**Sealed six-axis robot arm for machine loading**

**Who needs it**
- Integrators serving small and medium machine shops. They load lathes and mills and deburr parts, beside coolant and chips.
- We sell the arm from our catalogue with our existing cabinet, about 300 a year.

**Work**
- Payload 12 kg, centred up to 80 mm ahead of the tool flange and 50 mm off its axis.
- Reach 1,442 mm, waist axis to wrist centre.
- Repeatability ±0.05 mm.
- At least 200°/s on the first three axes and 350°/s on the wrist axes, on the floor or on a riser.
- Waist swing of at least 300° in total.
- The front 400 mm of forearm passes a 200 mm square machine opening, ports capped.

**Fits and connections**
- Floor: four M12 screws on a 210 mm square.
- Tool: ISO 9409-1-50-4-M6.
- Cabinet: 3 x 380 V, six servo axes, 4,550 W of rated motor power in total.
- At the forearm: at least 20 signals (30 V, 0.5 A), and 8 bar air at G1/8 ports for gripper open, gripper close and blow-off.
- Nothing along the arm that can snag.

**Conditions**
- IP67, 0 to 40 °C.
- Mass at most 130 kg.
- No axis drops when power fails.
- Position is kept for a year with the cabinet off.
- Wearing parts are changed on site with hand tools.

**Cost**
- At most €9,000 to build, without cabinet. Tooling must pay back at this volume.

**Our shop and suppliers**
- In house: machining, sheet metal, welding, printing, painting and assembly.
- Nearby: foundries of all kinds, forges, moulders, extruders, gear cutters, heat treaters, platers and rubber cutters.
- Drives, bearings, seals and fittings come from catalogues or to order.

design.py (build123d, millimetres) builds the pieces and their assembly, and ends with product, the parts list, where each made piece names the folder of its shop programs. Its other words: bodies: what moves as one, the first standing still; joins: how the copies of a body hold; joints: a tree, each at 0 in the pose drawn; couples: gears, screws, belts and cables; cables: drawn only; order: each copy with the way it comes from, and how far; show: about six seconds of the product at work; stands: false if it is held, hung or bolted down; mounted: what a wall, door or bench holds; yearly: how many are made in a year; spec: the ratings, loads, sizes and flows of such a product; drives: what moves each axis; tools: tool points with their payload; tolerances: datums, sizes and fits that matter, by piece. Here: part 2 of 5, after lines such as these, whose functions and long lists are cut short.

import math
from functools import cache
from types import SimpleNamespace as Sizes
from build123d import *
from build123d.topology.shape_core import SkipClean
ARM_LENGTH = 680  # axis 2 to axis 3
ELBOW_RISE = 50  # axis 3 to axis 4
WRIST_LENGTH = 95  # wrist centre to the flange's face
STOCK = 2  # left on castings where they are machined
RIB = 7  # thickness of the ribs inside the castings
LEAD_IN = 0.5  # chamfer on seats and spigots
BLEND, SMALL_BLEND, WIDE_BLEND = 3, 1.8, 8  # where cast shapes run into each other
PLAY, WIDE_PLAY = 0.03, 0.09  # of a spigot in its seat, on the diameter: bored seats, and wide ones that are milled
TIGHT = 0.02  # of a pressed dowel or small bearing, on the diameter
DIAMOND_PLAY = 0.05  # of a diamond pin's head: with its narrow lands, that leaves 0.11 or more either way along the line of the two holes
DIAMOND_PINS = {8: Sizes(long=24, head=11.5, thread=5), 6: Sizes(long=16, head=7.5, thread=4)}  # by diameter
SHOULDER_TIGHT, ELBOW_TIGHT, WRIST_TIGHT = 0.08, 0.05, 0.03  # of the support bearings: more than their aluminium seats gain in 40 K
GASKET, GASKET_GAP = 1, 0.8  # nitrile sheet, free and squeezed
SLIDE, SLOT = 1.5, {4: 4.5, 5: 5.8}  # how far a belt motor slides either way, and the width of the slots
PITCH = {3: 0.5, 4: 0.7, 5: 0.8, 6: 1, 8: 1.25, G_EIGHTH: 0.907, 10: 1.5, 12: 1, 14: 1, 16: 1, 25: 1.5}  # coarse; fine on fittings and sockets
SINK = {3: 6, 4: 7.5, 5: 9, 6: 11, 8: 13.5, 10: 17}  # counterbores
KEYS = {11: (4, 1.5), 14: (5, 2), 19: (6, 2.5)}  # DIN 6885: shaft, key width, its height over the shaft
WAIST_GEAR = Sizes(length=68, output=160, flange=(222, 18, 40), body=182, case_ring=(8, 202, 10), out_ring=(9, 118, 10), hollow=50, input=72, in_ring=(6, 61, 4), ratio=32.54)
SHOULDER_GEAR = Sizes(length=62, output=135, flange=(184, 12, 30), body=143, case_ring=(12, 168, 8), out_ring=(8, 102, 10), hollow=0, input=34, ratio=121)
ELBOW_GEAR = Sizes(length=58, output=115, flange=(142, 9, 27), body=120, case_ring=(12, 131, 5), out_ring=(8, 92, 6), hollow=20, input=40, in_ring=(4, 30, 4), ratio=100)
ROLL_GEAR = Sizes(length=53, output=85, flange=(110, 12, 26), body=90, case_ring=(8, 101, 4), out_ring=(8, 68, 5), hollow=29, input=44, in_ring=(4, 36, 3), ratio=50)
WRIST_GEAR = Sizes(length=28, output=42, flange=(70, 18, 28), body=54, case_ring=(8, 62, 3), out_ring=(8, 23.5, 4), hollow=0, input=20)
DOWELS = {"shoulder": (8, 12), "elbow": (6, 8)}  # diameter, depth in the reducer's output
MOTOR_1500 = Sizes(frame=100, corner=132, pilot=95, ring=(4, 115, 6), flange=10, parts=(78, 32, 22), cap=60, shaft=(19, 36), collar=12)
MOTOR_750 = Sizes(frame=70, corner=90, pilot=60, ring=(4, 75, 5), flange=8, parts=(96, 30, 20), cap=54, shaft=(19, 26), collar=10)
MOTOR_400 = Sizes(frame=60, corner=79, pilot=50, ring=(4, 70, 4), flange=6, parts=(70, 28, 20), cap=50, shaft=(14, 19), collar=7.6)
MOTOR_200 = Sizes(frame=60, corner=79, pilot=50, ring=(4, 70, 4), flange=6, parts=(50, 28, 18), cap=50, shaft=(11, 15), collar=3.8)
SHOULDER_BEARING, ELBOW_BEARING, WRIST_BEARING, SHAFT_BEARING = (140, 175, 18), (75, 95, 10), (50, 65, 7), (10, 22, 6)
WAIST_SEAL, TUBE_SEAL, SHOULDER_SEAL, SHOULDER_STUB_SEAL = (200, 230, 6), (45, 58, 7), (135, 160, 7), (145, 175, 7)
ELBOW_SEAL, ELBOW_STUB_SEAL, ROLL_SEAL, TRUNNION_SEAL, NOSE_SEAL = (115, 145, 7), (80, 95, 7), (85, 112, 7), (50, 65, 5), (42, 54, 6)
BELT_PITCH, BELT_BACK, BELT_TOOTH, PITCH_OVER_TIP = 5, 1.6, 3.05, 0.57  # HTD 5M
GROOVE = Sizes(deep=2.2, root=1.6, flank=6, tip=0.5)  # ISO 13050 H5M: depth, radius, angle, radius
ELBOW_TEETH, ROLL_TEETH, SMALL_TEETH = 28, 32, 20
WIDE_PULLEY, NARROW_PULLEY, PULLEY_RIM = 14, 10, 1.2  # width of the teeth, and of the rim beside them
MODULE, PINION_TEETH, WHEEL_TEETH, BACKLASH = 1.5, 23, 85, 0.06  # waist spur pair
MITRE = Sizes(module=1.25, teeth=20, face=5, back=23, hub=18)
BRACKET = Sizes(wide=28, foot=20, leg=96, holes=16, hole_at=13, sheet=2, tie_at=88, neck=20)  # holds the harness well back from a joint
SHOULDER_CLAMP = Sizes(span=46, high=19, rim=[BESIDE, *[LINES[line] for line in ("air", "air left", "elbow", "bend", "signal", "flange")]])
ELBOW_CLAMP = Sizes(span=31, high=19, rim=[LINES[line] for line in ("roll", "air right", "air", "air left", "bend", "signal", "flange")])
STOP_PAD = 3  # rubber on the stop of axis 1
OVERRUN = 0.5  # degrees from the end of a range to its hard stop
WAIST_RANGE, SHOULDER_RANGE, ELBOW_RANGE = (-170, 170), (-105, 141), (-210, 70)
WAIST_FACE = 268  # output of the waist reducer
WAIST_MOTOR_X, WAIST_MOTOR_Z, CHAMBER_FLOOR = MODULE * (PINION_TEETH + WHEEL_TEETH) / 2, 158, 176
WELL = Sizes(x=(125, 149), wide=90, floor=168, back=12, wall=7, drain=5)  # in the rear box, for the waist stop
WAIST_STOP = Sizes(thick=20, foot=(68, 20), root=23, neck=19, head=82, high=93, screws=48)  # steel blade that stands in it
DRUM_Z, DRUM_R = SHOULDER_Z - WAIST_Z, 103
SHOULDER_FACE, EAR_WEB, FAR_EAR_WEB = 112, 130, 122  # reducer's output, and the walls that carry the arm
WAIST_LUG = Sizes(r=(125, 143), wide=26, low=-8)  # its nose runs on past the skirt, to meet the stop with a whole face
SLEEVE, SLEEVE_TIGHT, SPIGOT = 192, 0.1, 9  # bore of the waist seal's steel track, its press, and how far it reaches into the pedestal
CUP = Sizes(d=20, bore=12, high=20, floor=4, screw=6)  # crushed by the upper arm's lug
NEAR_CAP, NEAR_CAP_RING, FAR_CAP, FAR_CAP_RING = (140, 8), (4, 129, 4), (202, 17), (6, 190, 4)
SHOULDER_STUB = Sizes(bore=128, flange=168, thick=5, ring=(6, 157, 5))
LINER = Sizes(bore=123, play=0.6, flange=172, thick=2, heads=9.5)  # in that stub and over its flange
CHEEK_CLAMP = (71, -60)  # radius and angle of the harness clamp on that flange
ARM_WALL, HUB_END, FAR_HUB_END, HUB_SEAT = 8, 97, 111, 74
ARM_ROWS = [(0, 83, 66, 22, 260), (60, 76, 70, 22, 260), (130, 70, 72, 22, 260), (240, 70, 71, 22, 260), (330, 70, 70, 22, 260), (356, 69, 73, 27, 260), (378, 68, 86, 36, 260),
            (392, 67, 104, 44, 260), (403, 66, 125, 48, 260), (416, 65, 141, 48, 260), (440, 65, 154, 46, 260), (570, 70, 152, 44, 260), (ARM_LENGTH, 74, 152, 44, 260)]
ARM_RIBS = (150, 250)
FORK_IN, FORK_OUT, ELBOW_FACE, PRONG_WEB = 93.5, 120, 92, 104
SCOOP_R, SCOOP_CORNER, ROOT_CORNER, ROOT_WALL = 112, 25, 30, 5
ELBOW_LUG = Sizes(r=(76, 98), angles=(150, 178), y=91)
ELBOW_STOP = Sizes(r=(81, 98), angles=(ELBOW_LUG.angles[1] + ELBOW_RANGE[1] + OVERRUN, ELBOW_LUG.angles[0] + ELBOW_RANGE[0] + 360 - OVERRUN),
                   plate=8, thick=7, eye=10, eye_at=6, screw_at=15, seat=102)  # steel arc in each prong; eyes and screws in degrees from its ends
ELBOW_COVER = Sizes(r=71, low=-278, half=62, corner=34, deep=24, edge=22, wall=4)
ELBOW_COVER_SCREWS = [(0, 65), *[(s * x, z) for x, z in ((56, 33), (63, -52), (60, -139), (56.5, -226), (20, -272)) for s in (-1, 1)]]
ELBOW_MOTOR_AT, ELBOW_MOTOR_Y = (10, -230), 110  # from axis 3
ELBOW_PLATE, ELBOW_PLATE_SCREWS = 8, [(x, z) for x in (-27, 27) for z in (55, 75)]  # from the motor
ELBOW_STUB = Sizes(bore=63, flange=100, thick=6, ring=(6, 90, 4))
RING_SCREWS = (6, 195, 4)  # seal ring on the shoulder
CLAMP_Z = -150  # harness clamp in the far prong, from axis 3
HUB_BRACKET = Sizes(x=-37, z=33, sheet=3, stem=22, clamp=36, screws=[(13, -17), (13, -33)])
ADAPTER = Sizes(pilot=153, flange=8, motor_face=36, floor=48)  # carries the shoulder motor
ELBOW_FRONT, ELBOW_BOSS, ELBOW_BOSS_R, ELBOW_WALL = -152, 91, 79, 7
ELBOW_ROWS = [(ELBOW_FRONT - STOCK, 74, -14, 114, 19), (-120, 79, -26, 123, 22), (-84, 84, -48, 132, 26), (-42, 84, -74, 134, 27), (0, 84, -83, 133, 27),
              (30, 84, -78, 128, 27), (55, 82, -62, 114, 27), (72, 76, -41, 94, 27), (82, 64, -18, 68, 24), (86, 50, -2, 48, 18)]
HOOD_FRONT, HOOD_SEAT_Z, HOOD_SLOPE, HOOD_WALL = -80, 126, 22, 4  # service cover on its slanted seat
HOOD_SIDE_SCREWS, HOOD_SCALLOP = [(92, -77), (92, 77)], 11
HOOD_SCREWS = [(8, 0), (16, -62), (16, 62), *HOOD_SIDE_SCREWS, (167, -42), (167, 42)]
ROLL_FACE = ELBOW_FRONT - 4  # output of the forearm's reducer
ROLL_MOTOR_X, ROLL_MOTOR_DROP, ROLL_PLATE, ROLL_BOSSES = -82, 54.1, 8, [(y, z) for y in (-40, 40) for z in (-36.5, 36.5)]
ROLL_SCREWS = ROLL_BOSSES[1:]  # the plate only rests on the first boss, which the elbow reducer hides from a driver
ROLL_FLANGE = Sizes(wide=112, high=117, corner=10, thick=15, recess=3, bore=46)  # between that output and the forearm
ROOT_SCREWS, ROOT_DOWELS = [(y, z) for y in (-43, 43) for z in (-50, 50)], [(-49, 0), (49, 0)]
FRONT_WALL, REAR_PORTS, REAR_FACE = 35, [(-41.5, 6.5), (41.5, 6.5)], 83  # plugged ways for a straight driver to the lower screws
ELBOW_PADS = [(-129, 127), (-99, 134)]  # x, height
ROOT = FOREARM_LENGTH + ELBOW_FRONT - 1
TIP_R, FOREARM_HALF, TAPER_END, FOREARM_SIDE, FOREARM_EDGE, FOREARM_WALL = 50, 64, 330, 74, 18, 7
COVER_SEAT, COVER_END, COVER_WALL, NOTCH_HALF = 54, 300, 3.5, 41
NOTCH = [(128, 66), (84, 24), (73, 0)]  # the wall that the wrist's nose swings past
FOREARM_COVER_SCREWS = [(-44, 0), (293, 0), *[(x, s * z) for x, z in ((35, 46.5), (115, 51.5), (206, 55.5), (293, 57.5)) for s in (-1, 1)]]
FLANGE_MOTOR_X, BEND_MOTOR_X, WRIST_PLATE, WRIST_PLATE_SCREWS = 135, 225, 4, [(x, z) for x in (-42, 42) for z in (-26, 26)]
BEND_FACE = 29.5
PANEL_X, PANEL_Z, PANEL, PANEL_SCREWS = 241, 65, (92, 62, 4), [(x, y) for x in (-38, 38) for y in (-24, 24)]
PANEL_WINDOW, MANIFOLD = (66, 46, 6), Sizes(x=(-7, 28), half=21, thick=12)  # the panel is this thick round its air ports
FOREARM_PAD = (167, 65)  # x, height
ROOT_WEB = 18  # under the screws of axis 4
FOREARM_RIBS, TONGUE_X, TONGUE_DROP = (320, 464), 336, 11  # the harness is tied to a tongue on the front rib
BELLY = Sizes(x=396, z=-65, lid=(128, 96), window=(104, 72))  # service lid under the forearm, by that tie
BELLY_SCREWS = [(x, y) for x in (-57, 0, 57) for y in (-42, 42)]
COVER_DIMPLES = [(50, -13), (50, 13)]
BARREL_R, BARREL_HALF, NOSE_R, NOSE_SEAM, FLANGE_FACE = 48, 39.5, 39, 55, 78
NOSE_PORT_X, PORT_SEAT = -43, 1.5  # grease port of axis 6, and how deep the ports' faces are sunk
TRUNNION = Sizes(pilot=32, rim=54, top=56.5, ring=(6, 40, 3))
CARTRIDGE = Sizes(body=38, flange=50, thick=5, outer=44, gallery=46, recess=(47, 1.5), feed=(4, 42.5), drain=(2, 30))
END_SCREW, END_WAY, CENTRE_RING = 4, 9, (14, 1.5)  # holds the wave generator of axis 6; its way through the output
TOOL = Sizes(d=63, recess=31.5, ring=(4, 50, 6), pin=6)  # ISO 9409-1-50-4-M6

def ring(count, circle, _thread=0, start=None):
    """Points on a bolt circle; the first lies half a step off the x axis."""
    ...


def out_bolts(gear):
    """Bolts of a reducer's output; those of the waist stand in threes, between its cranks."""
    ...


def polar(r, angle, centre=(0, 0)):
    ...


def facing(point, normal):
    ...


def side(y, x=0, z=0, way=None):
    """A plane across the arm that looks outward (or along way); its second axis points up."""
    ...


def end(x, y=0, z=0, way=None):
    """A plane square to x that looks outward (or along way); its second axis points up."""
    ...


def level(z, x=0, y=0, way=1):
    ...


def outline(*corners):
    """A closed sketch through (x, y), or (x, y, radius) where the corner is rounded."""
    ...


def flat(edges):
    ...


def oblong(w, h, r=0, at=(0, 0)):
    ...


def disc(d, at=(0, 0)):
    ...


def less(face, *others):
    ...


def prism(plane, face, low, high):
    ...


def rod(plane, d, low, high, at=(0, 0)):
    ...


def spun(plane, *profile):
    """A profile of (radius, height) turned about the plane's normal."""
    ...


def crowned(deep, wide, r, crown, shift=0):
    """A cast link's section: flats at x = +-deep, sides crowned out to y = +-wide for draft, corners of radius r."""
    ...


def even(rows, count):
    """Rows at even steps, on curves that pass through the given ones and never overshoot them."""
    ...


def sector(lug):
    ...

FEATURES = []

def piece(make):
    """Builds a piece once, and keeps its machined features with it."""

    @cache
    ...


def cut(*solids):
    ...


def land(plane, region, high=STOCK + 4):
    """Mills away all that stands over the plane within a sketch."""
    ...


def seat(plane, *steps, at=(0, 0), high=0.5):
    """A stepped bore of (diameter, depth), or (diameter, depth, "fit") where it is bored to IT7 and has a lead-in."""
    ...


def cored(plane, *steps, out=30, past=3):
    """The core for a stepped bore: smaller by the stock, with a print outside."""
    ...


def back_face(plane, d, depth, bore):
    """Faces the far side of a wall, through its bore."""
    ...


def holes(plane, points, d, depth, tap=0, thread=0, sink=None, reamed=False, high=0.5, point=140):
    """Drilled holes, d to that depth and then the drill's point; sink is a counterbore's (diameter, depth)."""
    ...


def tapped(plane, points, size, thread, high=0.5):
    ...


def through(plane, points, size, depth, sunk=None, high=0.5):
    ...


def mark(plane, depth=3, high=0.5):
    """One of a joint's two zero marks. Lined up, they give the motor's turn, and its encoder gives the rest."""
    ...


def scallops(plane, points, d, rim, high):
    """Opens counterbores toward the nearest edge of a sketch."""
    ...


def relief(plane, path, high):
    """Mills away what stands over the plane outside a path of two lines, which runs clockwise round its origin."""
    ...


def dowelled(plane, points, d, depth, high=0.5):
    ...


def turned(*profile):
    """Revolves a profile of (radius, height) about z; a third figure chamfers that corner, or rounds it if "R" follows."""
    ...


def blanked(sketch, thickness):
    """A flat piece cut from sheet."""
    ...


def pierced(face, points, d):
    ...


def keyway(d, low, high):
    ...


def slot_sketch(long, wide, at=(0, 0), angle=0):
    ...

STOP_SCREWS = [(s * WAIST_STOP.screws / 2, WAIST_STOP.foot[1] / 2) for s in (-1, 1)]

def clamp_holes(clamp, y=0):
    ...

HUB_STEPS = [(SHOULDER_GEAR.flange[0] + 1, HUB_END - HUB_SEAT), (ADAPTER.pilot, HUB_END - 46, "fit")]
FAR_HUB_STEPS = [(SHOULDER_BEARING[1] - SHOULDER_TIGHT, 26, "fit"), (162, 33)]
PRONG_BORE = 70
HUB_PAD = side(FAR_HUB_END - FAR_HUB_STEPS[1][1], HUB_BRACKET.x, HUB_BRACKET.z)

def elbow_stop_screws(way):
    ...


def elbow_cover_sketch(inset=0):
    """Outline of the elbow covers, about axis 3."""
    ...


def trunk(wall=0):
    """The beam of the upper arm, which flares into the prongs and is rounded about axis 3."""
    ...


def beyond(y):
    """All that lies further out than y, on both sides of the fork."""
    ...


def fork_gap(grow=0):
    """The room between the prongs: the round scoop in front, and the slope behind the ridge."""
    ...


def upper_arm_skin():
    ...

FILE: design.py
@cache
def upper_arm_room():
    w, waist = ARM_WALL, ARM_ROWS[0][1] + 1 - ARM_WALL
    window = pierced(elbow_cover_sketch(8), ELBOW_COVER_SCREWS, 11)
    with BuildPart() as room:
        add(trunk(w))
        cut(*beyond(101))
        for way in (-1, 1):
            add(prism(side(0, z=ARM_LENGTH, way=way), window, 85, FORK_OUT + 30))
        cut(fork_gap(ROOT_WALL), *[prism(level(z), less(oblong(200, 200), oblong(100, 102, 22)), 0, RIB) for z in ARM_RIBS])
        for way, d, web in ((-1, ELBOW_GEAR.output - 3, PRONG_WEB), (1, ELBOW_STUB.flange + 4, PRONG_WEB)):
            cut(rod(side(0, z=ARM_LENGTH, way=way), d, 90, web + STOCK))
        cut(*[prism(side(0, ELBOW_MOTOR_AT[0] + x, ARM_LENGTH + ELBOW_MOTOR_AT[1] + 65, way=-1), oblong(14, 34, 6.5), 80, ELBOW_MOTOR_Y + STOCK) for x in (-27, 27)])
        cut(prism(side(0, z=ARM_LENGTH + CLAMP_Z, way=1), oblong(58, 16, 7), 90, PRONG_WEB + STOCK))  # pad for the cable clamp
        backing = sector(Sizes(r=(45, ELBOW_STOP.r[1] + 4), angles=ELBOW_STOP.angles))  # ties each stop to its web
        feeder = oblong(40, 44, 0, (60, 0))  # ties each web to the prong's back, and feeds it in the mould
        cut(*[prism(side(0, z=ARM_LENGTH, way=-1), pad, way * 90, way * (PRONG_WEB + STOCK)) for pad in (backing, feeder) for way in (-1, 1)])
        for way, z in ((-1, ELBOW_MOTOR_AT[1] + 65), (1, CLAMP_Z)):  # ribs that feed the motor's bosses and the clamp's pad
            cut(prism(side(0, z=ARM_LENGTH + z, way=-1), oblong(100, 12, 0, (25, 0)), -way * 80, -way * PRONG_WEB))
        add(prism(side(0, ELBOW_MOTOR_AT[0], ARM_LENGTH + ELBOW_MOTOR_AT[1] - 25, way=-1), oblong(62, 29, 6), 75, 103))  # the elbow motor slides under the lowest bosses
        add(rod(side(0, z=ARM_LENGTH, way=-1), PRONG_BORE - 2 * STOCK, 85, 120))
        add(rod(side(0, z=ARM_LENGTH, way=1), ELBOW_STUB_SEAL[0] - 2 * STOCK, 85, 120))
        add(spun(side(0, way=1), (0, -52), (waist + 2, -52), (waist + 2, -42), (waist, -36), (waist, 52, 17), (DRUM_R - 11, 79, 4), (0, 79)))
        add(cored(side(-HUB_END), *HUB_STEPS))
        add(cored(side(FAR_HUB_END), *FAR_HUB_STEPS))
        cut(prism(HUB_PAD, oblong(60, 32, 6, (37.5, -25)), -14, STOCK))
    return room.part


@piece
def make_upper_arm():
    hub, far_hub = side(-HUB_END), side(FAR_HUB_END)
    web, far_web = side(-PRONG_WEB, z=ARM_LENGTH), side(PRONG_WEB, z=ARM_LENGTH)
    motor = side(-ELBOW_MOTOR_Y, ELBOW_MOTOR_AT[0], ARM_LENGTH + ELBOW_MOTOR_AT[1])
    with BuildPart() as arm:
        add(upper_arm_skin())
        cut(upper_arm_room())
        for way in (-1, 1):
            cover = side(way * FORK_OUT, z=ARM_LENGTH)
            land(cover, elbow_cover_sketch(-12))
            tapped(cover, ELBOW_COVER_SCREWS, 4, 8)
            holes(side(way * ELBOW_STOP.seat, z=ARM_LENGTH), elbow_stop_screws(way), 8.4, ELBOW_STOP.seat - FORK_IN + 0.5, sink=(SINK[8], 0), high=5)
        # driven side: shoulder reducer, elbow reducer, elbow motor
        land(hub, disc(2 * DRUM_R + 8))
        seat(hub, *HUB_STEPS)
        tapped(side(-HUB_SEAT), ring(*SHOULDER_GEAR.case_ring), 8, 15)
        tapped(hub, ring(*RING_SCREWS), 4, 8)
        seat(web.offset(STOCK), (ELBOW_GEAR.out_ring[1] + 14, STOCK), (PRONG_BORE, PRONG_WEB - ELBOW_FACE + 2 * STOCK + 1))
        back_face(web, ELBOW_GEAR.output + 6, PRONG_WEB - ELBOW_FACE, PRONG_BORE)
        through(web, ring(*ELBOW_GEAR.out_ring), 6, PRONG_WEB - ELBOW_FACE)
        dowelled(web, ring(2, ELBOW_GEAR.out_ring[1], start=0), DOWELS["elbow"][0] - TIGHT, PRONG_WEB - ELBOW_FACE + 1)
        land(motor.offset(-MOTOR_750.flange - 2), oblong(MOTOR_750.frame + 2, MOTOR_750.frame + 2 + 2 * SLIDE, 12), 21)
        for x in (-27, 27):
            land(motor, oblong(17, 38, 6.5, (x, 65)), 3)
        tapped(motor, ELBOW_PLATE_SCREWS, 5, 9.5)
        # cable side: support bearings and clamp
        land(far_hub, disc(2 * DRUM_R + 24))
        seat(far_hub, *FAR_HUB_STEPS)
        tapped(HUB_PAD, HUB_BRACKET.screws, 4, 8.5)
        seat(far_web.offset(STOCK), (ELBOW_STUB.flange + 6, STOCK), (ELBOW_STUB_SEAL[0], PRONG_WEB - FORK_IN + STOCK + 1, "fit"))
        tapped(far_web, ring(*ELBOW_STUB.ring, start=0), 4, 7.5)
        land(side(PRONG_WEB, z=ARM_LENGTH + CLAMP_Z), oblong(62, 20, 7), 3)
        tapped(side(PRONG_WEB, z=ARM_LENGTH + CLAMP_Z), clamp_holes(ELBOW_CLAMP), 4, 6)
        mark(end(-DRUM_R, -HUB_END + 7))
        mark(end(ARM_ROWS[-1][1], -FORK_IN - 4, ARM_LENGTH), 2, 1)
    return arm.part


# ================================================================ elbow
HOOD_SEAT = Plane((HOOD_FRONT, 0, HOOD_SEAT_Z), x_dir=(polar(1, -HOOD_SLOPE)[0], 0, polar(1, -HOOD_SLOPE)[1]), z_dir=(polar(1, 90 - HOOD_SLOPE)[0], 0, polar(1, 90 - HOOD_SLOPE)[1]))
HOOD_PLAN = oblong(220, 220, 11, (110, 0))
ELBOW_STEPS = [(ELBOW_SEAL[1], ELBOW_BOSS - ELBOW_FACE + ELBOW_GEAR.flange[2], "fit"), (ELBOW_GEAR.body, 43, "fit")]
FAR_ELBOW_STEPS = [(ELBOW_BEARING[1] - ELBOW_TIGHT, 18, "fit"), (86, 24)]
ROLL_STEPS = [(ROLL_SEAL[1], ROLL_FACE - ELBOW_FRONT + ROLL_GEAR.flange[2], "fit"), (ROLL_GEAR.body, 36, "fit")]

ROLL_PLATE_SEAT = end(ROLL_MOTOR_X - ROLL_PLATE, z=ELBOW_RISE, way=1)


@cache
def elbow_body(wall=0):
    rows = [(x - wall * min(max(x, 0) / 86, 1), half - wall, low + wall * (1.15 if x < -20 else 1), top - wall, r - wall) for x, half, low, top, r in ELBOW_ROWS]
    return Solid.make_loft([end(x, way=1) * crowned(half, (top - low) / 2, r, 1200, (top + low) / 2) for x, half, low, top, r in even(rows, 22)])


def hood_opening():
    return pierced(outline((14, -66, 14), (60, -72), (160, -72, 30), (160, 72, 30), (60, 72), (14, 66, 14)), HOOD_SCREWS, 12)


@cache
def elbow_skin():
    with BuildPart() as skin:
        add(elbow_body())
        add(rod(side(0, way=1), 2 * ELBOW_BOSS_R, -ELBOW_BOSS - STOCK, ELBOW_BOSS + STOCK))
        fillet(skin.edges(Select.NEW), BLEND)
        for x, high in ELBOW_PADS:
            add(prism(Plane.XY, oblong(13, 68, 6, (x, 0)), high - 11, high + STOCK))
            fillet(skin.edges(Select.NEW), SMALL_BLEND)
        cut(prism(HOOD_SEAT, oblong(220, 240, 0, (110 + STOCK, 0)), STOCK, 90))
        for way in (-1, 1):
            add(prism(side(0, way=-1), sector(ELBOW_LUG), way * 70, way * (ELBOW_LUG.y + STOCK)))
    return skin.part


@cache
def elbow_room():
    with BuildPart() as room:
        add(elbow_body(ELBOW_WALL))
        cut(prism(HOOD_SEAT, oblong(230, 240, 0, (107, 0)), -11, 90), prism(end(0, way=-1), oblong(300, 400), -ELBOW_FRONT - FRONT_WALL, 200))
        cut(rod(side(0, way=-1), 150, ELBOW_BOSS - 42, 100), rod(side(0, way=1), 112, ELBOW_BOSS - 23, 100))
        cut(*[rod(ROLL_PLATE_SEAT, 14, -32, STOCK, p) for p in ROLL_BOSSES], *[rod(end(REAR_FACE), 33, -12, 10, p) for p in REAR_PORTS])
        add([prism(HOOD_SEAT, hood_opening(), -11.5, 30), *[rod(end(REAR_FACE), 19, -14, 30, p) for p in REAR_PORTS]])
        add([cored(side(-ELBOW_BOSS), *ELBOW_STEPS), cored(side(ELBOW_BOSS), *FAR_ELBOW_STEPS), cored(end(ELBOW_FRONT, z=ELBOW_RISE), *ROLL_STEPS)])
    return room.part


@piece
def make_elbow_housing():
    near, far, front = side(-ELBOW_BOSS), side(ELBOW_BOSS), end(ELBOW_FRONT, z=ELBOW_RISE)
    with BuildPart() as housing:
        add(elbow_skin())
        cut(elbow_room())
        land(near, disc(2 * ELBOW_LUG.r[1] + 24))
        seat(near, *ELBOW_STEPS)
        tapped(near.offset(-ELBOW_STEPS[0][1]), ring(*ELBOW_GEAR.case_ring), 5, 10)
        land(far, disc(2 * ELBOW_LUG.r[1] + 24))
        seat(far, *FAR_ELBOW_STEPS)
        land(front, oblong(180, 160, 20))
        seat(front, *ROLL_STEPS)
        tapped(front.offset(-ROLL_STEPS[0][1]), ring(*ROLL_GEAR.case_ring), 4, 8.5)
        # four bosses carry the roll motor's plate, and take its heat; the forearm's screws go in through the wall beside them
        back_face(front, 128, ROLL_PLATE_SEAT.origin.X - ELBOW_FRONT, ROLL_GEAR.body)
        tapped(ROLL_PLATE_SEAT, ROLL_SCREWS, 5, 11)
        tapped(front, ROOT_SCREWS, 12, FRONT_WALL + 2)
        tapped(end(REAR_FACE), REAR_PORTS, 25, 15, high=4)
        land(HOOD_SEAT, HOOD_PLAN, 14)
        tapped(HOOD_SEAT, HOOD_SCREWS, 4, 7)
        for x, high in ELBOW_PADS:
            land(level(high, x), oblong(17, 76, 6.5), 3)
            tapped(level(high, x), [(0, -26), (0, 26)], 4, 5)
        mark(level(114.5, ELBOW_FRONT + 5, -36), high=2)
        mark(end(ELBOW_BOSS_R, 3.5 - ELBOW_BOSS), 2)
    return housing.part


def hood_scallops(wide):
    return [slot_sketch(wide + 20, wide, (x, y + math.copysign(10, y)), 90) for x, y in HOOD_SIDE_SCREWS]


@cache
def hood_skin():
    with BuildPart() as hood:
        add(elbow_body())
        add(prism(HOOD_SEAT, oblong(220, 240, 0, (110.5, 0)), GASKET_GAP - STOCK, 90), mode=Mode.INTERSECT)
        cut(*[prism(HOOD_SEAT, scallop, 4 + STOCK, 90) for scallop in hood_scallops(HOOD_SCALLOP)])
    return hood.part


@cache
def hood_room():
    with BuildPart() as room:
        add(elbow_body(HOOD_WALL))
        add(prism(HOOD_SEAT, less(pierced(oblong(200, 200, 0, (124, 0)), HOOD_SCREWS, 14), *hood_scallops(HOOD_SCALLOP + 2 * HOOD_WALL)), -12, 90), mode=Mode.INTERSECT)
    return room.part


@piece
def make_elbow_hood():
    under = Plane(HOOD_SEAT.offset(GASKET_GAP).origin, HOOD_SEAT.x_dir, -HOOD_SEAT.z_dir)
    with BuildPart() as hood:
        add(hood_skin())
        cut(hood_room())
        land(under, oblong(230, 220, 11, (95, 0)))
        through(HOOD_SEAT.offset(4), HOOD_SCREWS, 4, 4, sunk=0, high=50)
    return hood.part


# ================================================================ forearm
ROOT_BORE = 82  # clears the heads of the reducer's screws
BELLY_SEAT = level(BELLY.z, BELLY.x, way=-1)


def roll_flange_sketch(grow=0):
    f = ROLL_FLANGE
    return oblong(f.wide + 2 * grow, f.high + 2 * grow, f.corner + grow)


def forearm_sketch(back, inset=0):
    """The forearm from the side: a round tip, then one long arc up to its full height."""
    sweep = (TAPER_END**2 + (FOREARM_HALF - TIP_R) ** 2) / (2 * (FOREARM_HALF - TIP_R)) + TIP_R
    centre = (TAPER_END, FOREARM_HALF - sweep)
    first = math.degrees(math.atan2(-centre[1], -centre[0]))
    last = math.degrees(math.acos((min(back, TAPER_END) - TAPER_END) / (sweep - inset)))
    top = [polar(sweep - inset, a, centre) for a in (first, (first + last) / 2, last)]
    low = [(x, -z) for x, z in top]
    edges = [Edge.make_three_point_arc(*top[::-1]), Edge.make_three_point_arc(top[0], (inset - TIP_R, 0), low[0]), Edge.make_three_point_arc(*low)]
    path = [low[2], *[(back, s * (FOREARM_HALF - inset)) for s in (-1, 1) if back > TAPER_END], top[2]]
    return flat(edges + [Edge.make_line(a, b) for a, b in zip(path, path[1:])])


@cache
def forearm_body(inset=0):
    """The forearm with its covers on."""
    half = FOREARM_SIDE - inset
    with BuildPart() as body:
        extrude(side(half, way=-1) * forearm_sketch(ROOT + STOCK, inset), 2 * half)
        fillet([e for e in body.edges() if abs(abs(e.center().Y) - half) < 1e-6 and e.center().X < ROOT], FOREARM_EDGE - inset)
    return body.part


def notch():
    (ax, az), (bx, bz), (cx, _) = NOTCH
    mouth = ax + (90 - az) * (ax - bx) / (az - bz)
    gap = prism(side(0, way=-1), outline((-80, -90), (mouth, -90), (bx, -bz, 60), (cx - 2, 0, 18), (bx, bz, 60), (mouth, 90), (-80, 90)), -NOTCH_HALF, NOTCH_HALF)
    return gap.fillet(WIDE_BLEND, [e for e in gap.edges() if abs(e.center().Y) > NOTCH_HALF - 1 and e.center().X > TIP_R and abs(e.center().Z) < 89])


@cache
def forearm_skin():
    with BuildPart() as skin:
        add(forearm_body())
        cut(notch(), *[prism(side(0, way=-1), outline((-90, -90), (COVER_END - STOCK + 0.5, -90), (COVER_END - STOCK + 0.5, 90), (-90, 90)), way * (COVER_SEAT + STOCK), way * 99) for way in (-1, 1)])
        extrude(level(PANEL_Z + STOCK, PANEL_X) * oblong(PANEL[0], PANEL[1], 7), -10, taper=-2)
        extrude(level(FOREARM_PAD[1] + STOCK, FOREARM_PAD[0]) * oblong(13, 64, 6), -9, taper=-2)
        extrude(BELLY_SEAT.offset(STOCK) * oblong(*BELLY.lid, 8), -6, taper=-2)
    return skin.part


@cache
def forearm_room():
    w, back = FOREARM_WALL, ROOT - ROLL_FLANGE.thick - ROOT_WEB
    with BuildPart() as room:
        add(forearm_body(w))
        cut(prism(end(back), oblong(200, 200), 0, 50), prism(side(0, way=-1), outline((-90, -90), (160, -90), (92, -22, 30), (92, 22, 30), (160, 90), (-90, 90)), -99, 99))
        cut(*[prism(side(0, way=-1), outline((0, -90), (COVER_END + 8, -90), (COVER_END + 8, 90), (0, 90)), way * (COVER_SEAT - 7), way * 99) for way in (-1, 1)])
        cut(*[rod(side(0, way=way), 12, COVER_SEAT - 13, 60, (-way * x, z)) for x, z in FOREARM_COVER_SCREWS[1:] if x > 100 for way in (-1, 1)])
        cut(*[prism(end(x), less(oblong(200, 200), oblong(114, 94, 16)), 0, RIB) for x in FOREARM_RIBS])
        tongue = outline((0, -FOREARM_HALF), (RIB, -FOREARM_HALF), (RIB, -RIB - TONGUE_DROP, 4), (25, -RIB - TONGUE_DROP, 2), (25, -TONGUE_DROP, 2), (0, -TONGUE_DROP, 4))
        cut(prism(side(0, FOREARM_RIBS[0], way=-1), tongue, -BRACKET.neck / 2, BRACKET.neck / 2))
        cut(*[rod(level(PANEL_Z, PANEL_X), 11, -13, 0, p) for p in PANEL_SCREWS])
        for x in (FLANGE_MOTOR_X, BEND_MOTOR_X):
            add(prism(side(0, x, way=-1), oblong(68, 64, 8), -90, 90))
        add(prism(level(0, PANEL_X), oblong(*PANEL_WINDOW), 40, PANEL_Z + 25))
        cut(*[rod(BELLY_SEAT, 11, -13, -2, p) for p in BELLY_SCREWS])
        add(prism(BELLY_SEAT, oblong(*BELLY.window, 10), -20, 25))
        add([prism(end(ROOT), roll_flange_sketch(-STOCK), STOCK - ROLL_FLANGE.thick, 30), rod(end(back), ROOT_BORE, -3, ROOT_WEB + 5)])
    return room.part


@piece
def make_forearm():
    root = end(ROOT)
    with BuildPart() as forearm:
        add(forearm_skin())
        cut(forearm_room())
        for way, x in ((-1, BEND_MOTOR_X), (1, FLANGE_MOTOR_X)):
            cover = side(way * COVER_SEAT)
            land(cover, oblong(COVER_END + 70.5, 170, 11, (-way * (COVER_END - 69.5) / 2, 0)), FOREARM_SIDE - COVER_SEAT + 1)
            tapped(cover, [(-way * u, v) for u, v in FOREARM_COVER_SCREWS], 4, 8)
            tapped(side(way * COVER_SEAT, x), WRIST_PLATE_SCREWS, 4, 9)
        # prongs: the bend reducer on one side, the support bearing on the other
        recess = COVER_SEAT - BEND_FACE - WRIST_GEAR.flange[1]
        seat(side(-COVER_SEAT), (WRIST_GEAR.flange[0] + 1, recess), (WRIST_GEAR.body, COVER_SEAT - NOTCH_HALF + 1, "fit"))
        tapped(side(-COVER_SEAT).offset(-recess), ring(*WRIST_GEAR.case_ring), 3, 8)
        seat(side(COVER_SEAT), (WRIST_BEARING[1] - WRIST_TIGHT, COVER_SEAT - NOTCH_HALF + 1, "fit"))
        # root
        land(root, oblong(180, 160, 20))
        floor = root.offset(-ROLL_FLANGE.thick)
        land(floor, roll_flange_sketch(0.5), ROLL_FLANGE.thick + 1)
        tapped(floor, ROOT_SCREWS, 6, 13.5)
        dowelled(floor, ROOT_DOWELS, 6, 8)
        # service lid, utility panel and accessory pad
        land(BELLY_SEAT, oblong(BELLY.lid[0] + 20, BELLY.lid[1] + 20, 11), 3)
        tapped(BELLY_SEAT, BELLY_SCREWS, 4, 8)
        land(level(PANEL_Z, PANEL_X), oblong(PANEL[0] + 20, PANEL[1] + 20, 11), 3)
        tapped(level(PANEL_Z, PANEL_X), PANEL_SCREWS, 4, 8)
        land(level(FOREARM_PAD[1], FOREARM_PAD[0]), oblong(24, 80, 11), 3)
        tapped(level(FOREARM_PAD[1], FOREARM_PAD[0]), [(0, -25), (0, 25)], 4, 6)
        mark(level(FOREARM_HALF, ROOT - 6, -36), 2)
        mark(level(TIP_R, y=-NOTCH_HALF - 5), 2)
    return forearm.part


# ================================================================ wrist
NOSE_STEPS = [(WRIST_GEAR.flange[0], NOSE_SEAM - FLANGE_FACE + WRIST_GEAR.length, "fit"), (CARTRIDGE.flange + 0.5, NOSE_SEAM - FLANGE_FACE + WRIST_GEAR.length + CARTRIDGE.thick),
              (CARTRIDGE.gallery, NOSE_SEAM + NOSE_PORT_X + 3), (CARTRIDGE.body, 40, "fit")]
# Grease goes in at the nose, round the gallery, through the cartridge into the reducer of axis 6, back to the mitre gears, and out at the barrel.
WRIST_PORTS = [level(BARREL_R - PORT_SEAT), level(NOSE_R - PORT_SEAT, NOSE_PORT_X)]
NOSE_VENT = facing((NOSE_PORT_X, *polar(NOSE_R, 135)), (0, -1, 1))  # lets the air out of the gallery
BEND_WEB = 18.5  # inner face of the wall that is bolted to the bend reducer


@cache
def wrist_skin():
    with BuildPart() as skin:
        add(rod(side(0, way=1), 2 * BARREL_R, -BARREL_HALF - STOCK, BARREL_HALF + STOCK))
        add(spun(end(0, way=-1), (0, 12), (NOSE_R + 4, 12), (NOSE_R + 4, 30), (NOSE_R, 47, 40), (NOSE_R, NOSE_SEAM + STOCK), (0, NOSE_SEAM + STOCK)))
    return skin.part


@cache
def wrist_room():
    with BuildPart() as room:
        add(rod(side(0, way=1), TRUNNION.pilot - 2 * STOCK, STOCK - BEND_WEB, BARREL_HALF + 25))
        add(spun(side(0, 8, way=1), (0, STOCK - BEND_WEB), (31, STOCK - BEND_WEB, 6), (31, MITRE.back - 1, 6), (0, MITRE.back - 1)))
        add(cored(end(-NOSE_SEAM), *NOSE_STEPS, past=12))
    return room.part

@piece
def make_wrist_body():
    near, far, nose = side(-BARREL_HALF), side(BARREL_HALF), end(-NOSE_SEAM)
    with BuildPart() as wrist:
        add(wrist_skin())
        cut(wrist_room())
        for plane in (near, far):
            land(plane, disc(2 * BARREL_R + 24))
        seat(near, (WRIST_GEAR.body + 2, 4), (WRIST_GEAR.output, BARREL_HALF - BEND_FACE, "fit"))
        seat(far, (TRUNNION.pilot, BARREL_HALF + BEND_WEB, "fit"))
        through(side(-BEND_WEB, way=1), ring(*WRIST_GEAR.out_ring), 4, BEND_FACE - BEND_WEB, sunk=4.5)
        tapped(far, ring(*TRUNNION.ring), 3, 7.5)
        land(nose, disc(2 * NOSE_R + 24))
        seat(nose, *NOSE_STEPS)
        tapped(nose.offset(-NOSE_STEPS[0][1]), ring(*WRIST_GEAR.case_ring), 3, 7)
        for port, d, depth in zip(WRIST_PORTS, (13, 18), (BARREL_R - 15, 15.5)):
            seat(port.offset(PORT_SEAT), (d, PORT_SEAT), high=12)
            holes(port, [(0, 0)], 5, depth, tap=6, thread=9)
        holes(NOSE_VENT, [(0, 0)], 5, 17, tap=6, thread=10, high=3)
        mark(level(BARREL_R, y=-34))
    return wrist.part


# ================================================================ side covers
def domed(face, deep, edge):
    with BuildPart() as dome:
        extrude(level(-STOCK) * face, deep + STOCK)
        fillet(dome.edges().group_by(Axis.Z)[-1], edge)
    return dome.part


def bosses(screws, high):
    return [spun(level(0, *p), (0, -STOCK - 2), (5.8, -STOCK - 2), (7, high), (0, high)) for p in screws]


@cache
def elbow_cover_skin():
    return domed(elbow_cover_sketch(), ELBOW_COVER.deep, ELBOW_COVER.edge)


@cache
def elbow_cover_room():
    c = ELBOW_COVER
    with BuildPart() as room:
        add(Pos(0, 0, -1) * domed(elbow_cover_sketch(c.wall + 1), c.deep - c.wall + 1, c.edge - c.wall - 1))
        cut(*bosses(ELBOW_COVER_SCREWS, c.deep))
    return room.part


@piece
def make_elbow_cover():
    with BuildPart() as cover:
        add(elbow_cover_skin())
        cut(elbow_cover_room())
        land(level(0, way=-1), oblong(180, 390, 20, (0, 102)))
        through(level(5), ELBOW_COVER_SCREWS, 4, 5, sunk=0, high=ELBOW_COVER.deep)
        scallops(level(5), ELBOW_COVER_SCREWS, SINK[4], elbow_cover_sketch(), ELBOW_COVER.deep)
    return cover.part


COVER_RIM = Plane(side(-COVER_SEAT - GASKET_GAP).location.inverse())  # sets the forearm under its cover


@cache
def forearm_cover_skin():
    with BuildPart() as skin:
        add(COVER_RIM * forearm_body())
        add(prism(Plane.XY, outline((-90, -90), (COVER_END + STOCK, -90), (COVER_END + STOCK, 90), (-90, 90)), -STOCK, 40), mode=Mode.INTERSECT)
    return skin.part


@cache
def forearm_cover_room():
    with BuildPart() as room:
        add(COVER_RIM * forearm_body(COVER_WALL))
        add(prism(side(0, way=-1), outline((-90, -STOCK - 1), (COVER_END - 4, -STOCK - 1), (COVER_END - 4, 30), (-90, 30)), -99, 99), mode=Mode.INTERSECT)
        cut(*bosses(FOREARM_COVER_SCREWS, 25))
    return room.part


@piece
def make_forearm_cover():
    with BuildPart() as cover:
        add(forearm_cover_skin())
        cut(forearm_cover_room())
        land(level(0, way=-1), oblong(390, 160, 20, (126, 0)))
        land(level(FOREARM_SIDE - COVER_SEAT + 1, way=-1), oblong(24, 170, 11, (COVER_END + 12, 0)), 25)
        for x in (0, FLANGE_MOTOR_X, BEND_MOTOR_X):  # keep the pulleys clear of the cast wall
            seat(level(FOREARM_SIDE - COVER_WALL - COVER_SEAT - GASKET_GAP, x, way=-1), (38, 0.8))
        through(level(5), FOREARM_COVER_SCREWS, 4, 5, sunk=0, high=20)
        scallops(level(5), [p for p in FOREARM_COVER_SCREWS if p[0] < 0 or p[1]], SINK[4], forearm_sketch(ROOT), 20)
        holes(level(FOREARM_SIDE - COVER_SEAT - GASKET_GAP), COVER_DIMPLES, 3, 0.8)
    return cover.part


# ================================================================ turned pieces
@piece
def make_shoulder_cap():
    (d, high), rim = NEAR_CAP, NEAR_CAP_RING[1] / 2 - 5.5
    with BuildPart() as cap:
        turned((0, 2.5), (rim - 2.5, 2.5), (rim, 0), (d / 2, 0), (d / 2, high - 2, 4, "R"), (40, high, 300, "R"), (0, high))
        through(level(2.5), ring(*NEAR_CAP_RING, start=0), 4, 2.5, sunk=0, high=high)
    return cap.part


@piece
def make_cable_cap():
    (d, high), rim = FAR_CAP, FAR_CAP_RING[1] / 2 - 6
    with BuildPart() as cap:
        turned((0, high - 3), (rim - 12, high - 3), (rim, high - 11), (rim, 0), (d / 2, 0), (d / 2, high, 15, "R"), (0, high))
        through(level(5), ring(*FAR_CAP_RING), 4, 5, sunk=0, high=high)
    return cap.part


@piece
def make_shoulder_ring():
    """Closes the hub over the reducer's bolts, and carries its seal."""
    high, pilot, (_, seal, wide) = FAR_HUB_END - HUB_END, SHOULDER_GEAR.flange[0] / 2 + PLAY / 2, SHOULDER_SEAL
    with BuildPart() as part:
        turned((pilot, 0, LEAD_IN), (DRUM_R, 0, LEAD_IN), (DRUM_R, high, LEAD_IN), (seal / 2, high, LEAD_IN), (seal / 2, high - wide), (seal / 2 - 6, high - wide), (seal / 2 - 6, 3.5), (pilot, 3.5))
        through(level(high), ring(*RING_SCREWS), 4, high, sunk=4.5)
    return part.part


@piece
def make_motor_adapter():
    """A cup that takes the shoulder reducer and carries its motor."""
    a, m, face, floor = ADAPTER, MOTOR_1500, HUB_SEAT - ADAPTER.motor_face, HUB_SEAT - ADAPTER.floor
    bore, rim, pilot = SHOULDER_GEAR.body / 2, SHOULDER_GEAR.flange[0] / 2, (a.pilot - WIDE_PLAY) / 2
    with BuildPart() as cup:
        turned((bore, a.flange, LEAD_IN), (bore, -floor), (20, -floor), (20, 3.5 - face), (m.pilot / 2, 3.5 - face), (m.pilot / 2, -face, LEAD_IN), (69, -face),
               (pilot, -floor - 2), (pilot, 0), (rim, 0, LEAD_IN), (rim, a.flange, LEAD_IN))
        through(level(a.flange), ring(*SHOULDER_GEAR.case_ring), 8, a.flange)
        tapped(level(-face, way=-1), ring(*m.ring), 6, face - floor + 2)
    return cup.part


SHOULDER_STUB_LONG = FAR_EAR_WEB - FAR_HUB_END + FAR_HUB_STEPS[0][1]
# the two screws of the cheek's clamp, and two opposite them, about axis 2
LINER_SCREWS = [polar(math.hypot(x, y), math.degrees(math.atan2(y, x)) + turn - CHEEK_CLAMP[1]) for turn in (90, 270) for x, y in clamp_holes(SHOULDER_CLAMP, CHEEK_CLAMP[0])]


def stub(s, race, seal, long, first, taps=()):
    """A hollow pin, bolted to the outer link. The inner link's support bearing floats on it, so that only the reducer holds that link endwise."""
    r, step = (race[0] - PLAY) / 2, race[2] + 0.5 - long
    with BuildPart() as pin:
        turned((s.bore / 2, -long, 2), (r, -long, 1), (r, step), ((seal[0] - WIDE_PLAY) / 2, step, 0.8), ((seal[0] - WIDE_PLAY) / 2, 0),
               (s.flange / 2, 0, LEAD_IN), (s.flange / 2, s.thick, LEAD_IN), (s.bore / 2, s.thick, 2))
        through(level(s.thick), ring(*s.ring, start=first), s.ring[2], s.thick)
        if taps:
            tapped(level(s.thick), taps, 4, s.thick + 2 * PITCH[4])
    return pin.part


@piece
def make_shoulder_stub():
    return stub(SHOULDER_STUB, SHOULDER_BEARING, SHOULDER_STUB_SEAL, SHOULDER_STUB_LONG, None, LINER_SCREWS)


@piece
def make_stub_liner():
    """Keeps the harness off the shoulder stub's bore and flange."""
    n, r, long = LINER, (SHOULDER_STUB.bore - LINER.play) / 2, SHOULDER_STUB_LONG + SHOULDER_STUB.thick
    with BuildPart() as liner:
        turned((n.bore / 2, -long, 0.8), (r, -long, LEAD_IN), (r, 0), (n.flange / 2, 0), (n.flange / 2, n.thick, LEAD_IN), (n.bore / 2, n.thick, 2))
        holes(level(n.thick), ring(*SHOULDER_STUB.ring), n.heads, n.thick + 0.5)
        through(level(n.thick), LINER_SCREWS, 4, n.thick)
    return liner.part


@piece
def make_diamond_pin(d):
    """Its head, at z = 0, is relieved to two lands on y: it only clocks a joint, and leaves the distance of the two holes free. With a draw thread in its shank"""
    size, r = DIAMOND_PINS[d], (d - DIAMOND_PLAY) / 2
    with BuildPart() as pin:
        turned((0, 0), (r, 0, LEAD_IN), (r, size.head), (d / 2, size.head), (d / 2, size.long, 0.3), (0, size.long))
        tapped(level(size.long), [(0, 0)], size.thread, d)
        for s in (-1, 1):
            relief(level(size.head, way=-1), [(s * 0.1 * d, s * d / 2), (s * 0.4 * d, 0), (s * 0.1 * d, -s * d / 2)], size.head + 1)
    return pin.part


@piece
def make_crush_cup():
    """Bears the drive's peak, 11 kN, unharmed. It yields at 55 kN, a quarter of what breaks the lug, and is changed after a crash."""
    c = CUP
    with BuildPart() as cup:
        turned((0, 0), (c.d / 2, 0, 0.3), (c.d / 2, c.high, 0.3), (c.bore / 2, c.high, 0.3), (c.bore / 2, c.floor), (0, c.floor))
        through(level(0, way=-1), [(0, 0)], c.screw, c.floor)
    return cup.part


@piece
def make_elbow_stub():
    return stub(ELBOW_STUB, ELBOW_BEARING, ELBOW_STUB_SEAL, PRONG_WEB - ELBOW_BOSS + FAR_ELBOW_STEPS[0][1], 0)


WAIST_TUBE = Sizes(bore=40, d=TUBE_SEAL[0], flange=70, thick=4, long=WAIST_FACE - WAIST_MOTOR_Z - 2)
ROLL_TUBE = Sizes(bore=23.5, d=27.5, flange=54, thick=3, long=ROLL_MOTOR_X - ROLL_FACE)


def guard_tube(t):
    """Keeps the harness off a reducer's input; its flange is trapped under the driven link."""
    with BuildPart() as tube:
        turned((t.bore / 2, -t.long, 0.6), (t.d / 2, -t.long, 0.8), (t.d / 2, -t.thick), (t.flange / 2 - 0.05, -t.thick, LEAD_IN), (t.flange / 2 - 0.05, 0), (t.bore / 2, 0, 1.5))
    return tube.part


@piece
def make_waist_tube():
    return guard_tube(WAIST_TUBE)


@piece
def make_roll_tube():
    return guard_tube(ROLL_TUBE)


TRACK_R = WAIST_SEAL[0] / 2
SLEEVE_TRACK = [(TRACK_R - 0.7, -SPIGOT), (TRACK_R, 1.7 - SPIGOT), (TRACK_R, 0.7), (TRACK_R - 0.3, 1)]


@piece
def make_waist_sleeve():
    """The hard, ground track of the waist seal, shrunk on the turret's spigot."""
    with BuildPart() as sleeve:
        turned((SLEEVE / 2, -SPIGOT, 0.3), *SLEEVE_TRACK, (SLEEVE / 2, 1, 1))
    return sleeve.part


def keyseat(d, low, high):
    wide, over = KEYS[d]
    land(end(d / 2 + over - wide, z=(low + high) / 2), slot_sketch(high - low, wide, angle=90), wide)


ELBOW_SHAFT_SEAT = ELBOW_MOTOR_Y + MOTOR_750.collar + PULLEY_RIM - ELBOW_FACE + 0.5  # from the reducer's input to the pulley


@piece
def make_elbow_shaft():
    """Bolted to the wave generator of axis 3, through the prong."""
    r, tip, g = MOTOR_750.shaft[0] / 2 - PLAY / 2, ELBOW_SHAFT_SEAT + WIDE_PULLEY + PULLEY_RIM, ELBOW_GEAR
    with BuildPart() as shaft:
        turned((0, -5), ((g.hollow - PLAY) / 2, -5, LEAD_IN), ((g.hollow - PLAY) / 2, 0), (g.input / 2, 0, LEAD_IN), (g.input / 2, 6, LEAD_IN), (11, 6), (11, ELBOW_SHAFT_SEAT), (r, ELBOW_SHAFT_SEAT), (r, tip, LEAD_IN), (0, tip))
        through(level(0, way=-1), ring(*g.in_ring), 4, 6)
        keyseat(19, ELBOW_SHAFT_SEAT + 1.5, ELBOW_SHAFT_SEAT + 13.5)
    return shaft.part


CROSS_SEAT, NOSE_SEAT = COVER_SEAT + MOTOR_200.collar + PULLEY_RIM, FLANGE_FACE - WRIST_GEAR.length  # where the keyed ends begin, from the wrist centre
CROSS_OUTER = TRUNNION.top - 0.5
MITRE_FLAT, MITRE_SCREW_Z = 4.2, 18.5


def mitre_shaft(bearing_end, keyed, end_screw=0):
    """Carries a mitre gear on a flat, runs in two bearings and ends in a key."""
    r, tip = SHAFT_BEARING[0] / 2, keyed + NARROW_PULLEY + PULLEY_RIM
    with BuildPart() as shaft:
        turned((0, 10), (r, 10, LEAD_IN), (r, bearing_end), (6.75, bearing_end), (6.75, keyed), (5.5 - PLAY / 2, keyed), (5.5 - PLAY / 2, tip, LEAD_IN), (0, tip))
        land(end(MITRE_FLAT, z=MITRE_SCREW_Z), oblong(20, 6, 2.5), 1.5)
        keyseat(11, keyed + 1.5, keyed + 9.5)
        if end_screw:
            tapped(level(tip), [(0, 0)], end_screw, 10)
    return shaft.part


@piece
def make_cross_shaft():
    return mitre_shaft(CROSS_OUTER, CROSS_SEAT)


@piece
def make_nose_shaft():
    return mitre_shaft(CARTRIDGE.outer, NOSE_SEAT, END_SCREW)


def bearing_bore(outer, top):
    """Two seats of the shaft bearings, from the top down."""
    r, wide = (SHAFT_BEARING[1] - TIGHT / 2) / 2, SHAFT_BEARING[2]
    return [(r, top, 0.3), (r, outer - wide), (r - 1.5, outer - wide), (r - 1.5, MITRE.back + wide), (r, MITRE.back + wide), (r, MITRE.back, 0.3)]


@piece
def make_trunnion():
    """The wrist's pin on the belt side."""
    t, r = TRUNNION, WRIST_BEARING[0] / 2
    with BuildPart() as pin:
        turned(*bearing_bore(CROSS_OUTER, t.top), ((t.pilot - PLAY) / 2, MITRE.back, LEAD_IN), ((t.pilot - PLAY) / 2, BARREL_HALF), (r, BARREL_HALF, 1), (r, COVER_SEAT), (t.rim / 2, COVER_SEAT), (t.rim / 2, t.top, 0.3))
        through(level(t.top), ring(*t.ring), 3, t.top - BARREL_HALF, sunk=3.3)
    return pin.part


@piece
def make_nose_cartridge():
    """Carries the input shaft of axis 6."""
    c, r, floor = CARTRIDGE, (CARTRIDGE.body - PLAY) / 2, NOSE_SEAT - CARTRIDGE.recess[1]
    with BuildPart() as sleeve:
        turned(*bearing_bore(c.outer, floor), (r, MITRE.back, LEAD_IN), (r, NOSE_SEAT - c.thick), (c.flange / 2, NOSE_SEAT - c.thick, LEAD_IN), (c.flange / 2, NOSE_SEAT, 0.3),
               (c.recess[0] / 2, NOSE_SEAT), (c.recess[0] / 2, floor))
        holes(level(floor), ring(*c.feed), 3.5, c.thick)
        holes(level(floor), ring(*c.drain), 3.5, floor - MITRE.back + 0.5)
    return sleeve.part


NOSE_SCREW_SEAT = 69


@piece
def make_nose_ring():
    g, high = WRIST_GEAR, FLANGE_FACE - 0.5
    with BuildPart() as part:
        turned((g.flange[0] / 2 + 0.1, NOSE_SEAM + 0.2, 0.3), (NOSE_R, NOSE_SEAM + 0.2, LEAD_IN), (NOSE_R, high, 1), (g.body / 2, high, 0.3), (g.body / 2, FLANGE_FACE - g.flange[1], 0.3), (g.flange[0] / 2 + 0.1, FLANGE_FACE - g.flange[1]))
        through(level(high), ring(*g.case_ring), 3, high - FLANGE_FACE + g.flange[1], sunk=high - NOSE_SCREW_SEAT)
        mark(side(NOSE_R, z=high - 4), 1.5)
    return part.part


@piece
def make_tool_flange():
    t, floor = TOOL, WRIST_LENGTH - 6
    with BuildPart() as flange:
        turned((0, FLANGE_FACE - 2.5), (6 - PLAY / 2, FLANGE_FACE - 2.5, LEAD_IN), (6 - PLAY / 2, FLANGE_FACE), (t.d / 2, FLANGE_FACE, LEAD_IN), (t.d / 2, WRIST_LENGTH, 0.8),
               (t.recess / 2, WRIST_LENGTH, LEAD_IN), (t.recess / 2, floor), (0, floor))
        through(level(floor), ring(*WRIST_GEAR.out_ring), 4, floor - FLANGE_FACE, sunk=4.5)
        tapped(level(WRIST_LENGTH), ring(*t.ring), t.ring[2], 8)
        dowelled(level(WRIST_LENGTH), [(0, t.ring[1] / 2)], t.pin, 7)
        mark(side(t.d / 2, z=FLANGE_FACE + 3), 1.5)
    return flange.part


# ================================================================ pulleys and gears
def tip_radius(teeth):
    return teeth * BELT_PITCH / math.pi / 2 - PITCH_OVER_TIP


def groove_side(r, cutter=0):
    """Half of a groove on +x, from its root to the tip circle: the ends and middles of root arc, flank and tip arc. With a cutter's radius, its path."""
    g, across = GROOVE, 90 + GROOVE.flank
    root = (r - g.deep + g.root, 0)
    foot, along = Vector(polar(g.root + g.tip, across, root)), Vector(polar(1, g.flank))
    tip = tuple(foot + along * (math.sqrt(foot.dot(along) ** 2 + (r - g.tip) ** 2 - foot.length**2) - foot.dot(along)))[:2]
    out = math.degrees(math.atan2(tip[1], tip[0]))
    return [*[polar(g.root - cutter, a, root) for a in (180, (180 + across) / 2, across)], *[polar(g.tip + cutter, a, tip) for a in (across - 180, (across - 180 + out) / 2, out)]]


def toothed(teeth):
    """A pulley's section."""
    r = tip_radius(teeth)
    root, _, a, b, c, d = groove_side(r)
    a2, b2, c2, d2 = [(x, -y) for x, y in (a, b, c, d)]
    following = polar(r, 360 / teeth - math.degrees(math.atan2(d[1], d[0])))
    one = [Edge.make_three_point_arc(d2, c2, b2), Edge.make_line(b2, a2), Edge.make_three_point_arc(a2, root, a), Edge.make_line(a, b), Edge.make_three_point_arc(b, c, d),
           Edge.make_three_point_arc(d, polar(r, 180 / teeth), following)]
    return flat([Rot(0, 0, 360 * k / teeth) * edge for k in range(teeth) for edge in one])


def pulley_blank(teeth, wide, *hub):
    """Rim at z = 0, teeth above it."""
    r, top = tip_radius(teeth), PULLEY_RIM + wide
    turned((r + 2, 0), (r + 2, PULLEY_RIM), (r, PULLEY_RIM), (r, top), *hub)
    FEATURES.append(Sizes(kind="grooves", teeth=teeth, r=r, low=PULLEY_RIM, high=top))
    add(prism(Plane.XY, less(disc(2 * r + 2), toothed(teeth)), PULLEY_RIM, top + 1), mode=Mode.SUBTRACT)


def keyed_pulley(teeth, wide, bore):
    with BuildPart() as pulley:
        pulley_blank(teeth, wide, (bore / 2, PULLEY_RIM + wide, 0.3), (bore / 2, 0, 0.3))
        keyway(bore, 0, PULLEY_RIM + wide)
        holes(side(tip_radius(teeth), z=PULLEY_RIM + wide / 2), [(0, 0)], 3.3, tip_radius(teeth) - bore / 2 + 3, tap=4, thread=tip_radius(teeth) - bore / 2 + 1.5)
    return pulley.part


@piece
def make_elbow_pulley():
    return keyed_pulley(ELBOW_TEETH, WIDE_PULLEY, MOTOR_750.shaft[0])


@piece
def make_roll_motor_pulley():
    return keyed_pulley(SMALL_TEETH, NARROW_PULLEY, MOTOR_400.shaft[0])


@piece
def make_wrist_pulley():
    return keyed_pulley(SMALL_TEETH, NARROW_PULLEY, MOTOR_200.shaft[0])


@piece
def make_roll_pulley():
    r, top = ROLL_GEAR.hollow / 2, PULLEY_RIM + NARROW_PULLEY
    with BuildPart() as pulley:
        pulley_blank(ROLL_TEETH, NARROW_PULLEY, (r, top), (r, -2), (r + 1 - PLAY / 2, -2, 0.3), (r + 1 - PLAY / 2, 0))
        through(level(top), ring(*ROLL_GEAR.in_ring), 3, top, sunk=3.3)
    return pulley.part


def half_tooth(r, teeth, module, backlash):
    """Half the angle that an involute tooth of 20 degrees takes at a radius."""
    pitch, involute = module * teeth / 2, lambda a: math.tan(a) - a
    base = pitch * math.cos(math.radians(20))
    return math.degrees((math.pi * module / 2 - backlash) / 2 / pitch + involute(math.radians(20)) - involute(math.acos(min(base / r, 1))))


def spur_teeth(teeth, low, high):
    pitch = MODULE * teeth / 2
    radii = [pitch - 1.25 * MODULE, pitch - 0.7 * MODULE, pitch + 0.15 * MODULE, pitch + MODULE + 0.2]
    one, other = [[polar(r, 180 / teeth + s * (180 / teeth - half_tooth(r, teeth, MODULE, BACKLASH))) for r in radii] for s in (-1, 1)]
    gap = flat([Edge.make_line(*one[:2]), Edge.make_three_point_arc(*one[1:]), Edge.make_line(one[3], other[3]), Edge.make_three_point_arc(*other[:0:-1]), Edge.make_line(*other[1::-1]), Edge.make_line(other[0], one[0])])
    FEATURES.append(Sizes(kind="teeth", teeth=teeth, low=low, high=high))
    cut(*[Rot(0, 0, 360 * k / teeth) * prism(Plane.XY, gap, low - 0.5, high + 0.5) for k in range(teeth)])


PINION_HUB, PINION_WIDE, WHEEL_WIDE = 11, 17, 15


@piece
def make_waist_pinion():
    r, tip, top = MOTOR_1500.shaft[0] / 2, MODULE * (PINION_TEETH + 2) / 2, PINION_HUB + PINION_WIDE
    with BuildPart() as pinion:
        turned((r, 0, LEAD_IN), (15, 0, LEAD_IN), (15, PINION_HUB), (tip, PINION_HUB), (tip, top, LEAD_IN), (r, top, LEAD_IN))
        spur_teeth(PINION_TEETH, PINION_HUB, top)
        keyway(2 * r, 0, top)
        holes(side(15, z=PINION_HUB / 2), [(0, 0)], 3.3, 15 - r + 3, tap=4, thread=15 - r + 1.5)
    return pinion.part


@piece
def make_waist_wheel():
    tip, pilot = MODULE * (WHEEL_TEETH + 2) / 2, WAIST_GEAR.input / 2
    with BuildPart() as wheel:
        turned((24, 0, LEAD_IN), (tip, 0, LEAD_IN), (tip, WHEEL_WIDE, LEAD_IN), (pilot, WHEEL_WIDE, LEAD_IN), (pilot, WHEEL_WIDE - 2), (24, WHEEL_WIDE - 2))
        spur_teeth(WHEEL_TEETH, 0, WHEEL_WIDE)
        through(level(0, way=-1), ring(*WAIST_GEAR.in_ring), 4, WHEEL_WIDE - 2, sunk=4.5)
    return wheel.part


# ================================================================ sheet pieces
def plate(sketch, thickness, taps=(), size=0):
    with BuildPart() as sheet:
        blanked(sketch, thickness)
        if taps:
            holes(level(thickness), taps, size - PITCH[size], thickness + 3 * PITCH[size], tap=size, thread=thickness + 2 * PITCH[size])
    return sheet.part


def motor_plate(face, motor, slots, size, angle, thickness):
    """Slotted along the belt, so that sliding the motor tensions it."""
    face = less(face, disc(motor.pilot + 0.2), *[slot_sketch(SLOT[size] + 2 * SLIDE, SLOT[size], p, angle) for p in slots])
    return plate(face, thickness, ring(*motor.ring), motor.ring[2])


@piece
def make_elbow_plate():
    return motor_plate(oblong(MOTOR_750.frame + 4, 122, 12, (0, 26)), MOTOR_750, ELBOW_PLATE_SCREWS, 5, 90, ELBOW_PLATE)


@piece
def make_wrist_plate():
    return motor_plate(oblong(98, 66, 5), MOTOR_200, WRIST_PLATE_SCREWS, 4, 0, WRIST_PLATE)


@piece
def make_roll_plate():
    top = ROLL_MOTOR_DROP + 46
    face = less(outline((-31, -30, 6), (31, -30, 6), (47, 8, 10), (47, top, 6), (-47, top, 6), (-47, 8, 10)), slot_sketch(ROLL_TUBE.d + 6, ROLL_TUBE.d + 2, (0, ROLL_MOTOR_DROP), 90))
    face = less(face, disc(MOTOR_400.pilot + 0.2), *[slot_sketch(SLOT[5] + 2 * SLIDE, SLOT[5], (-y, ROLL_MOTOR_DROP + z), 90) for y, z in ROLL_SCREWS])
    return plate(face, ROLL_PLATE, ring(*MOTOR_400.ring) + [(y, ROLL_MOTOR_DROP + ROLL_BRACKET + BRACKET.hole_at) for y in (-BRACKET.holes / 2, BRACKET.holes / 2)], 4)


@piece
def make_roll_flange():
    """Screwed to the output of axis 4 from the front, and then to the forearm from behind."""
    f, rear = ROLL_FLANGE, level(ROLL_FLANGE.thick)
    with BuildPart() as flange:
        blanked(less(roll_flange_sketch(), disc(f.bore)), f.thick)
        seat(rear, (ROLL_GEAR.output, f.recess, "fit"))
        through(rear.offset(-f.recess), out_bolts(ROLL_GEAR), 5, f.thick - f.recess)
        through(rear, ROOT_SCREWS, 6, f.thick, sunk=6.5)
        dowelled(rear, ROOT_DOWELS, 6 - TIGHT, f.thick + 1)
    return flange.part


BLADE_SEAT = end(WELL.x[1] - WAIST_STOP.thick, z=WELL.floor)


def blade_face(way):
    """The foot of a side of the waist stop's head, under its pad: square to the lug when that has overrun its range."""
    lean = way * (180 - WAIST_RANGE[1] - OVERRUN)
    out = Vector(polar(1, lean + way * 90))
    return Plane(Vector(*polar(WELL.x[1] - WAIST_STOP.thick / 2, lean), WELL.floor + WAIST_STOP.head) - out * (WAIST_LUG.wide / 2 + STOP_PAD), Vector(polar(1, lean)), out)


@piece
def make_waist_stop():
    """Bears the drive's peak, 9 kN, unharmed. In a crash it bends at its root, at 15 to 20 kN, half of what breaks the lug, and is changed."""
    s, (long, sole) = WAIST_STOP, WAIST_STOP.foot
    right = [(long / 2, 0, 1), (long / 2, sole, 1), (s.root / 2, sole, 4), (s.root / 2, sole + 12), (s.neck / 2, s.head - 4), (s.neck / 2, s.high)]
    with BuildPart() as stop:
        blanked(outline(*right, *[(-x, *rest) for x, *rest in right[::-1]]), s.thick)
        for way in (-1, 1):
            face = blade_face(way)
            land(Plane(BLADE_SEAT.location.inverse() * Plane(face.origin, face.x_dir, (0, 0, 1)).location), oblong(80, 50, 11, (0, way * 25)), s.high - s.head + 1)
        tapped(level(s.thick), STOP_SCREWS, 10, s.thick + 2 * PITCH[10])
    return stop.part
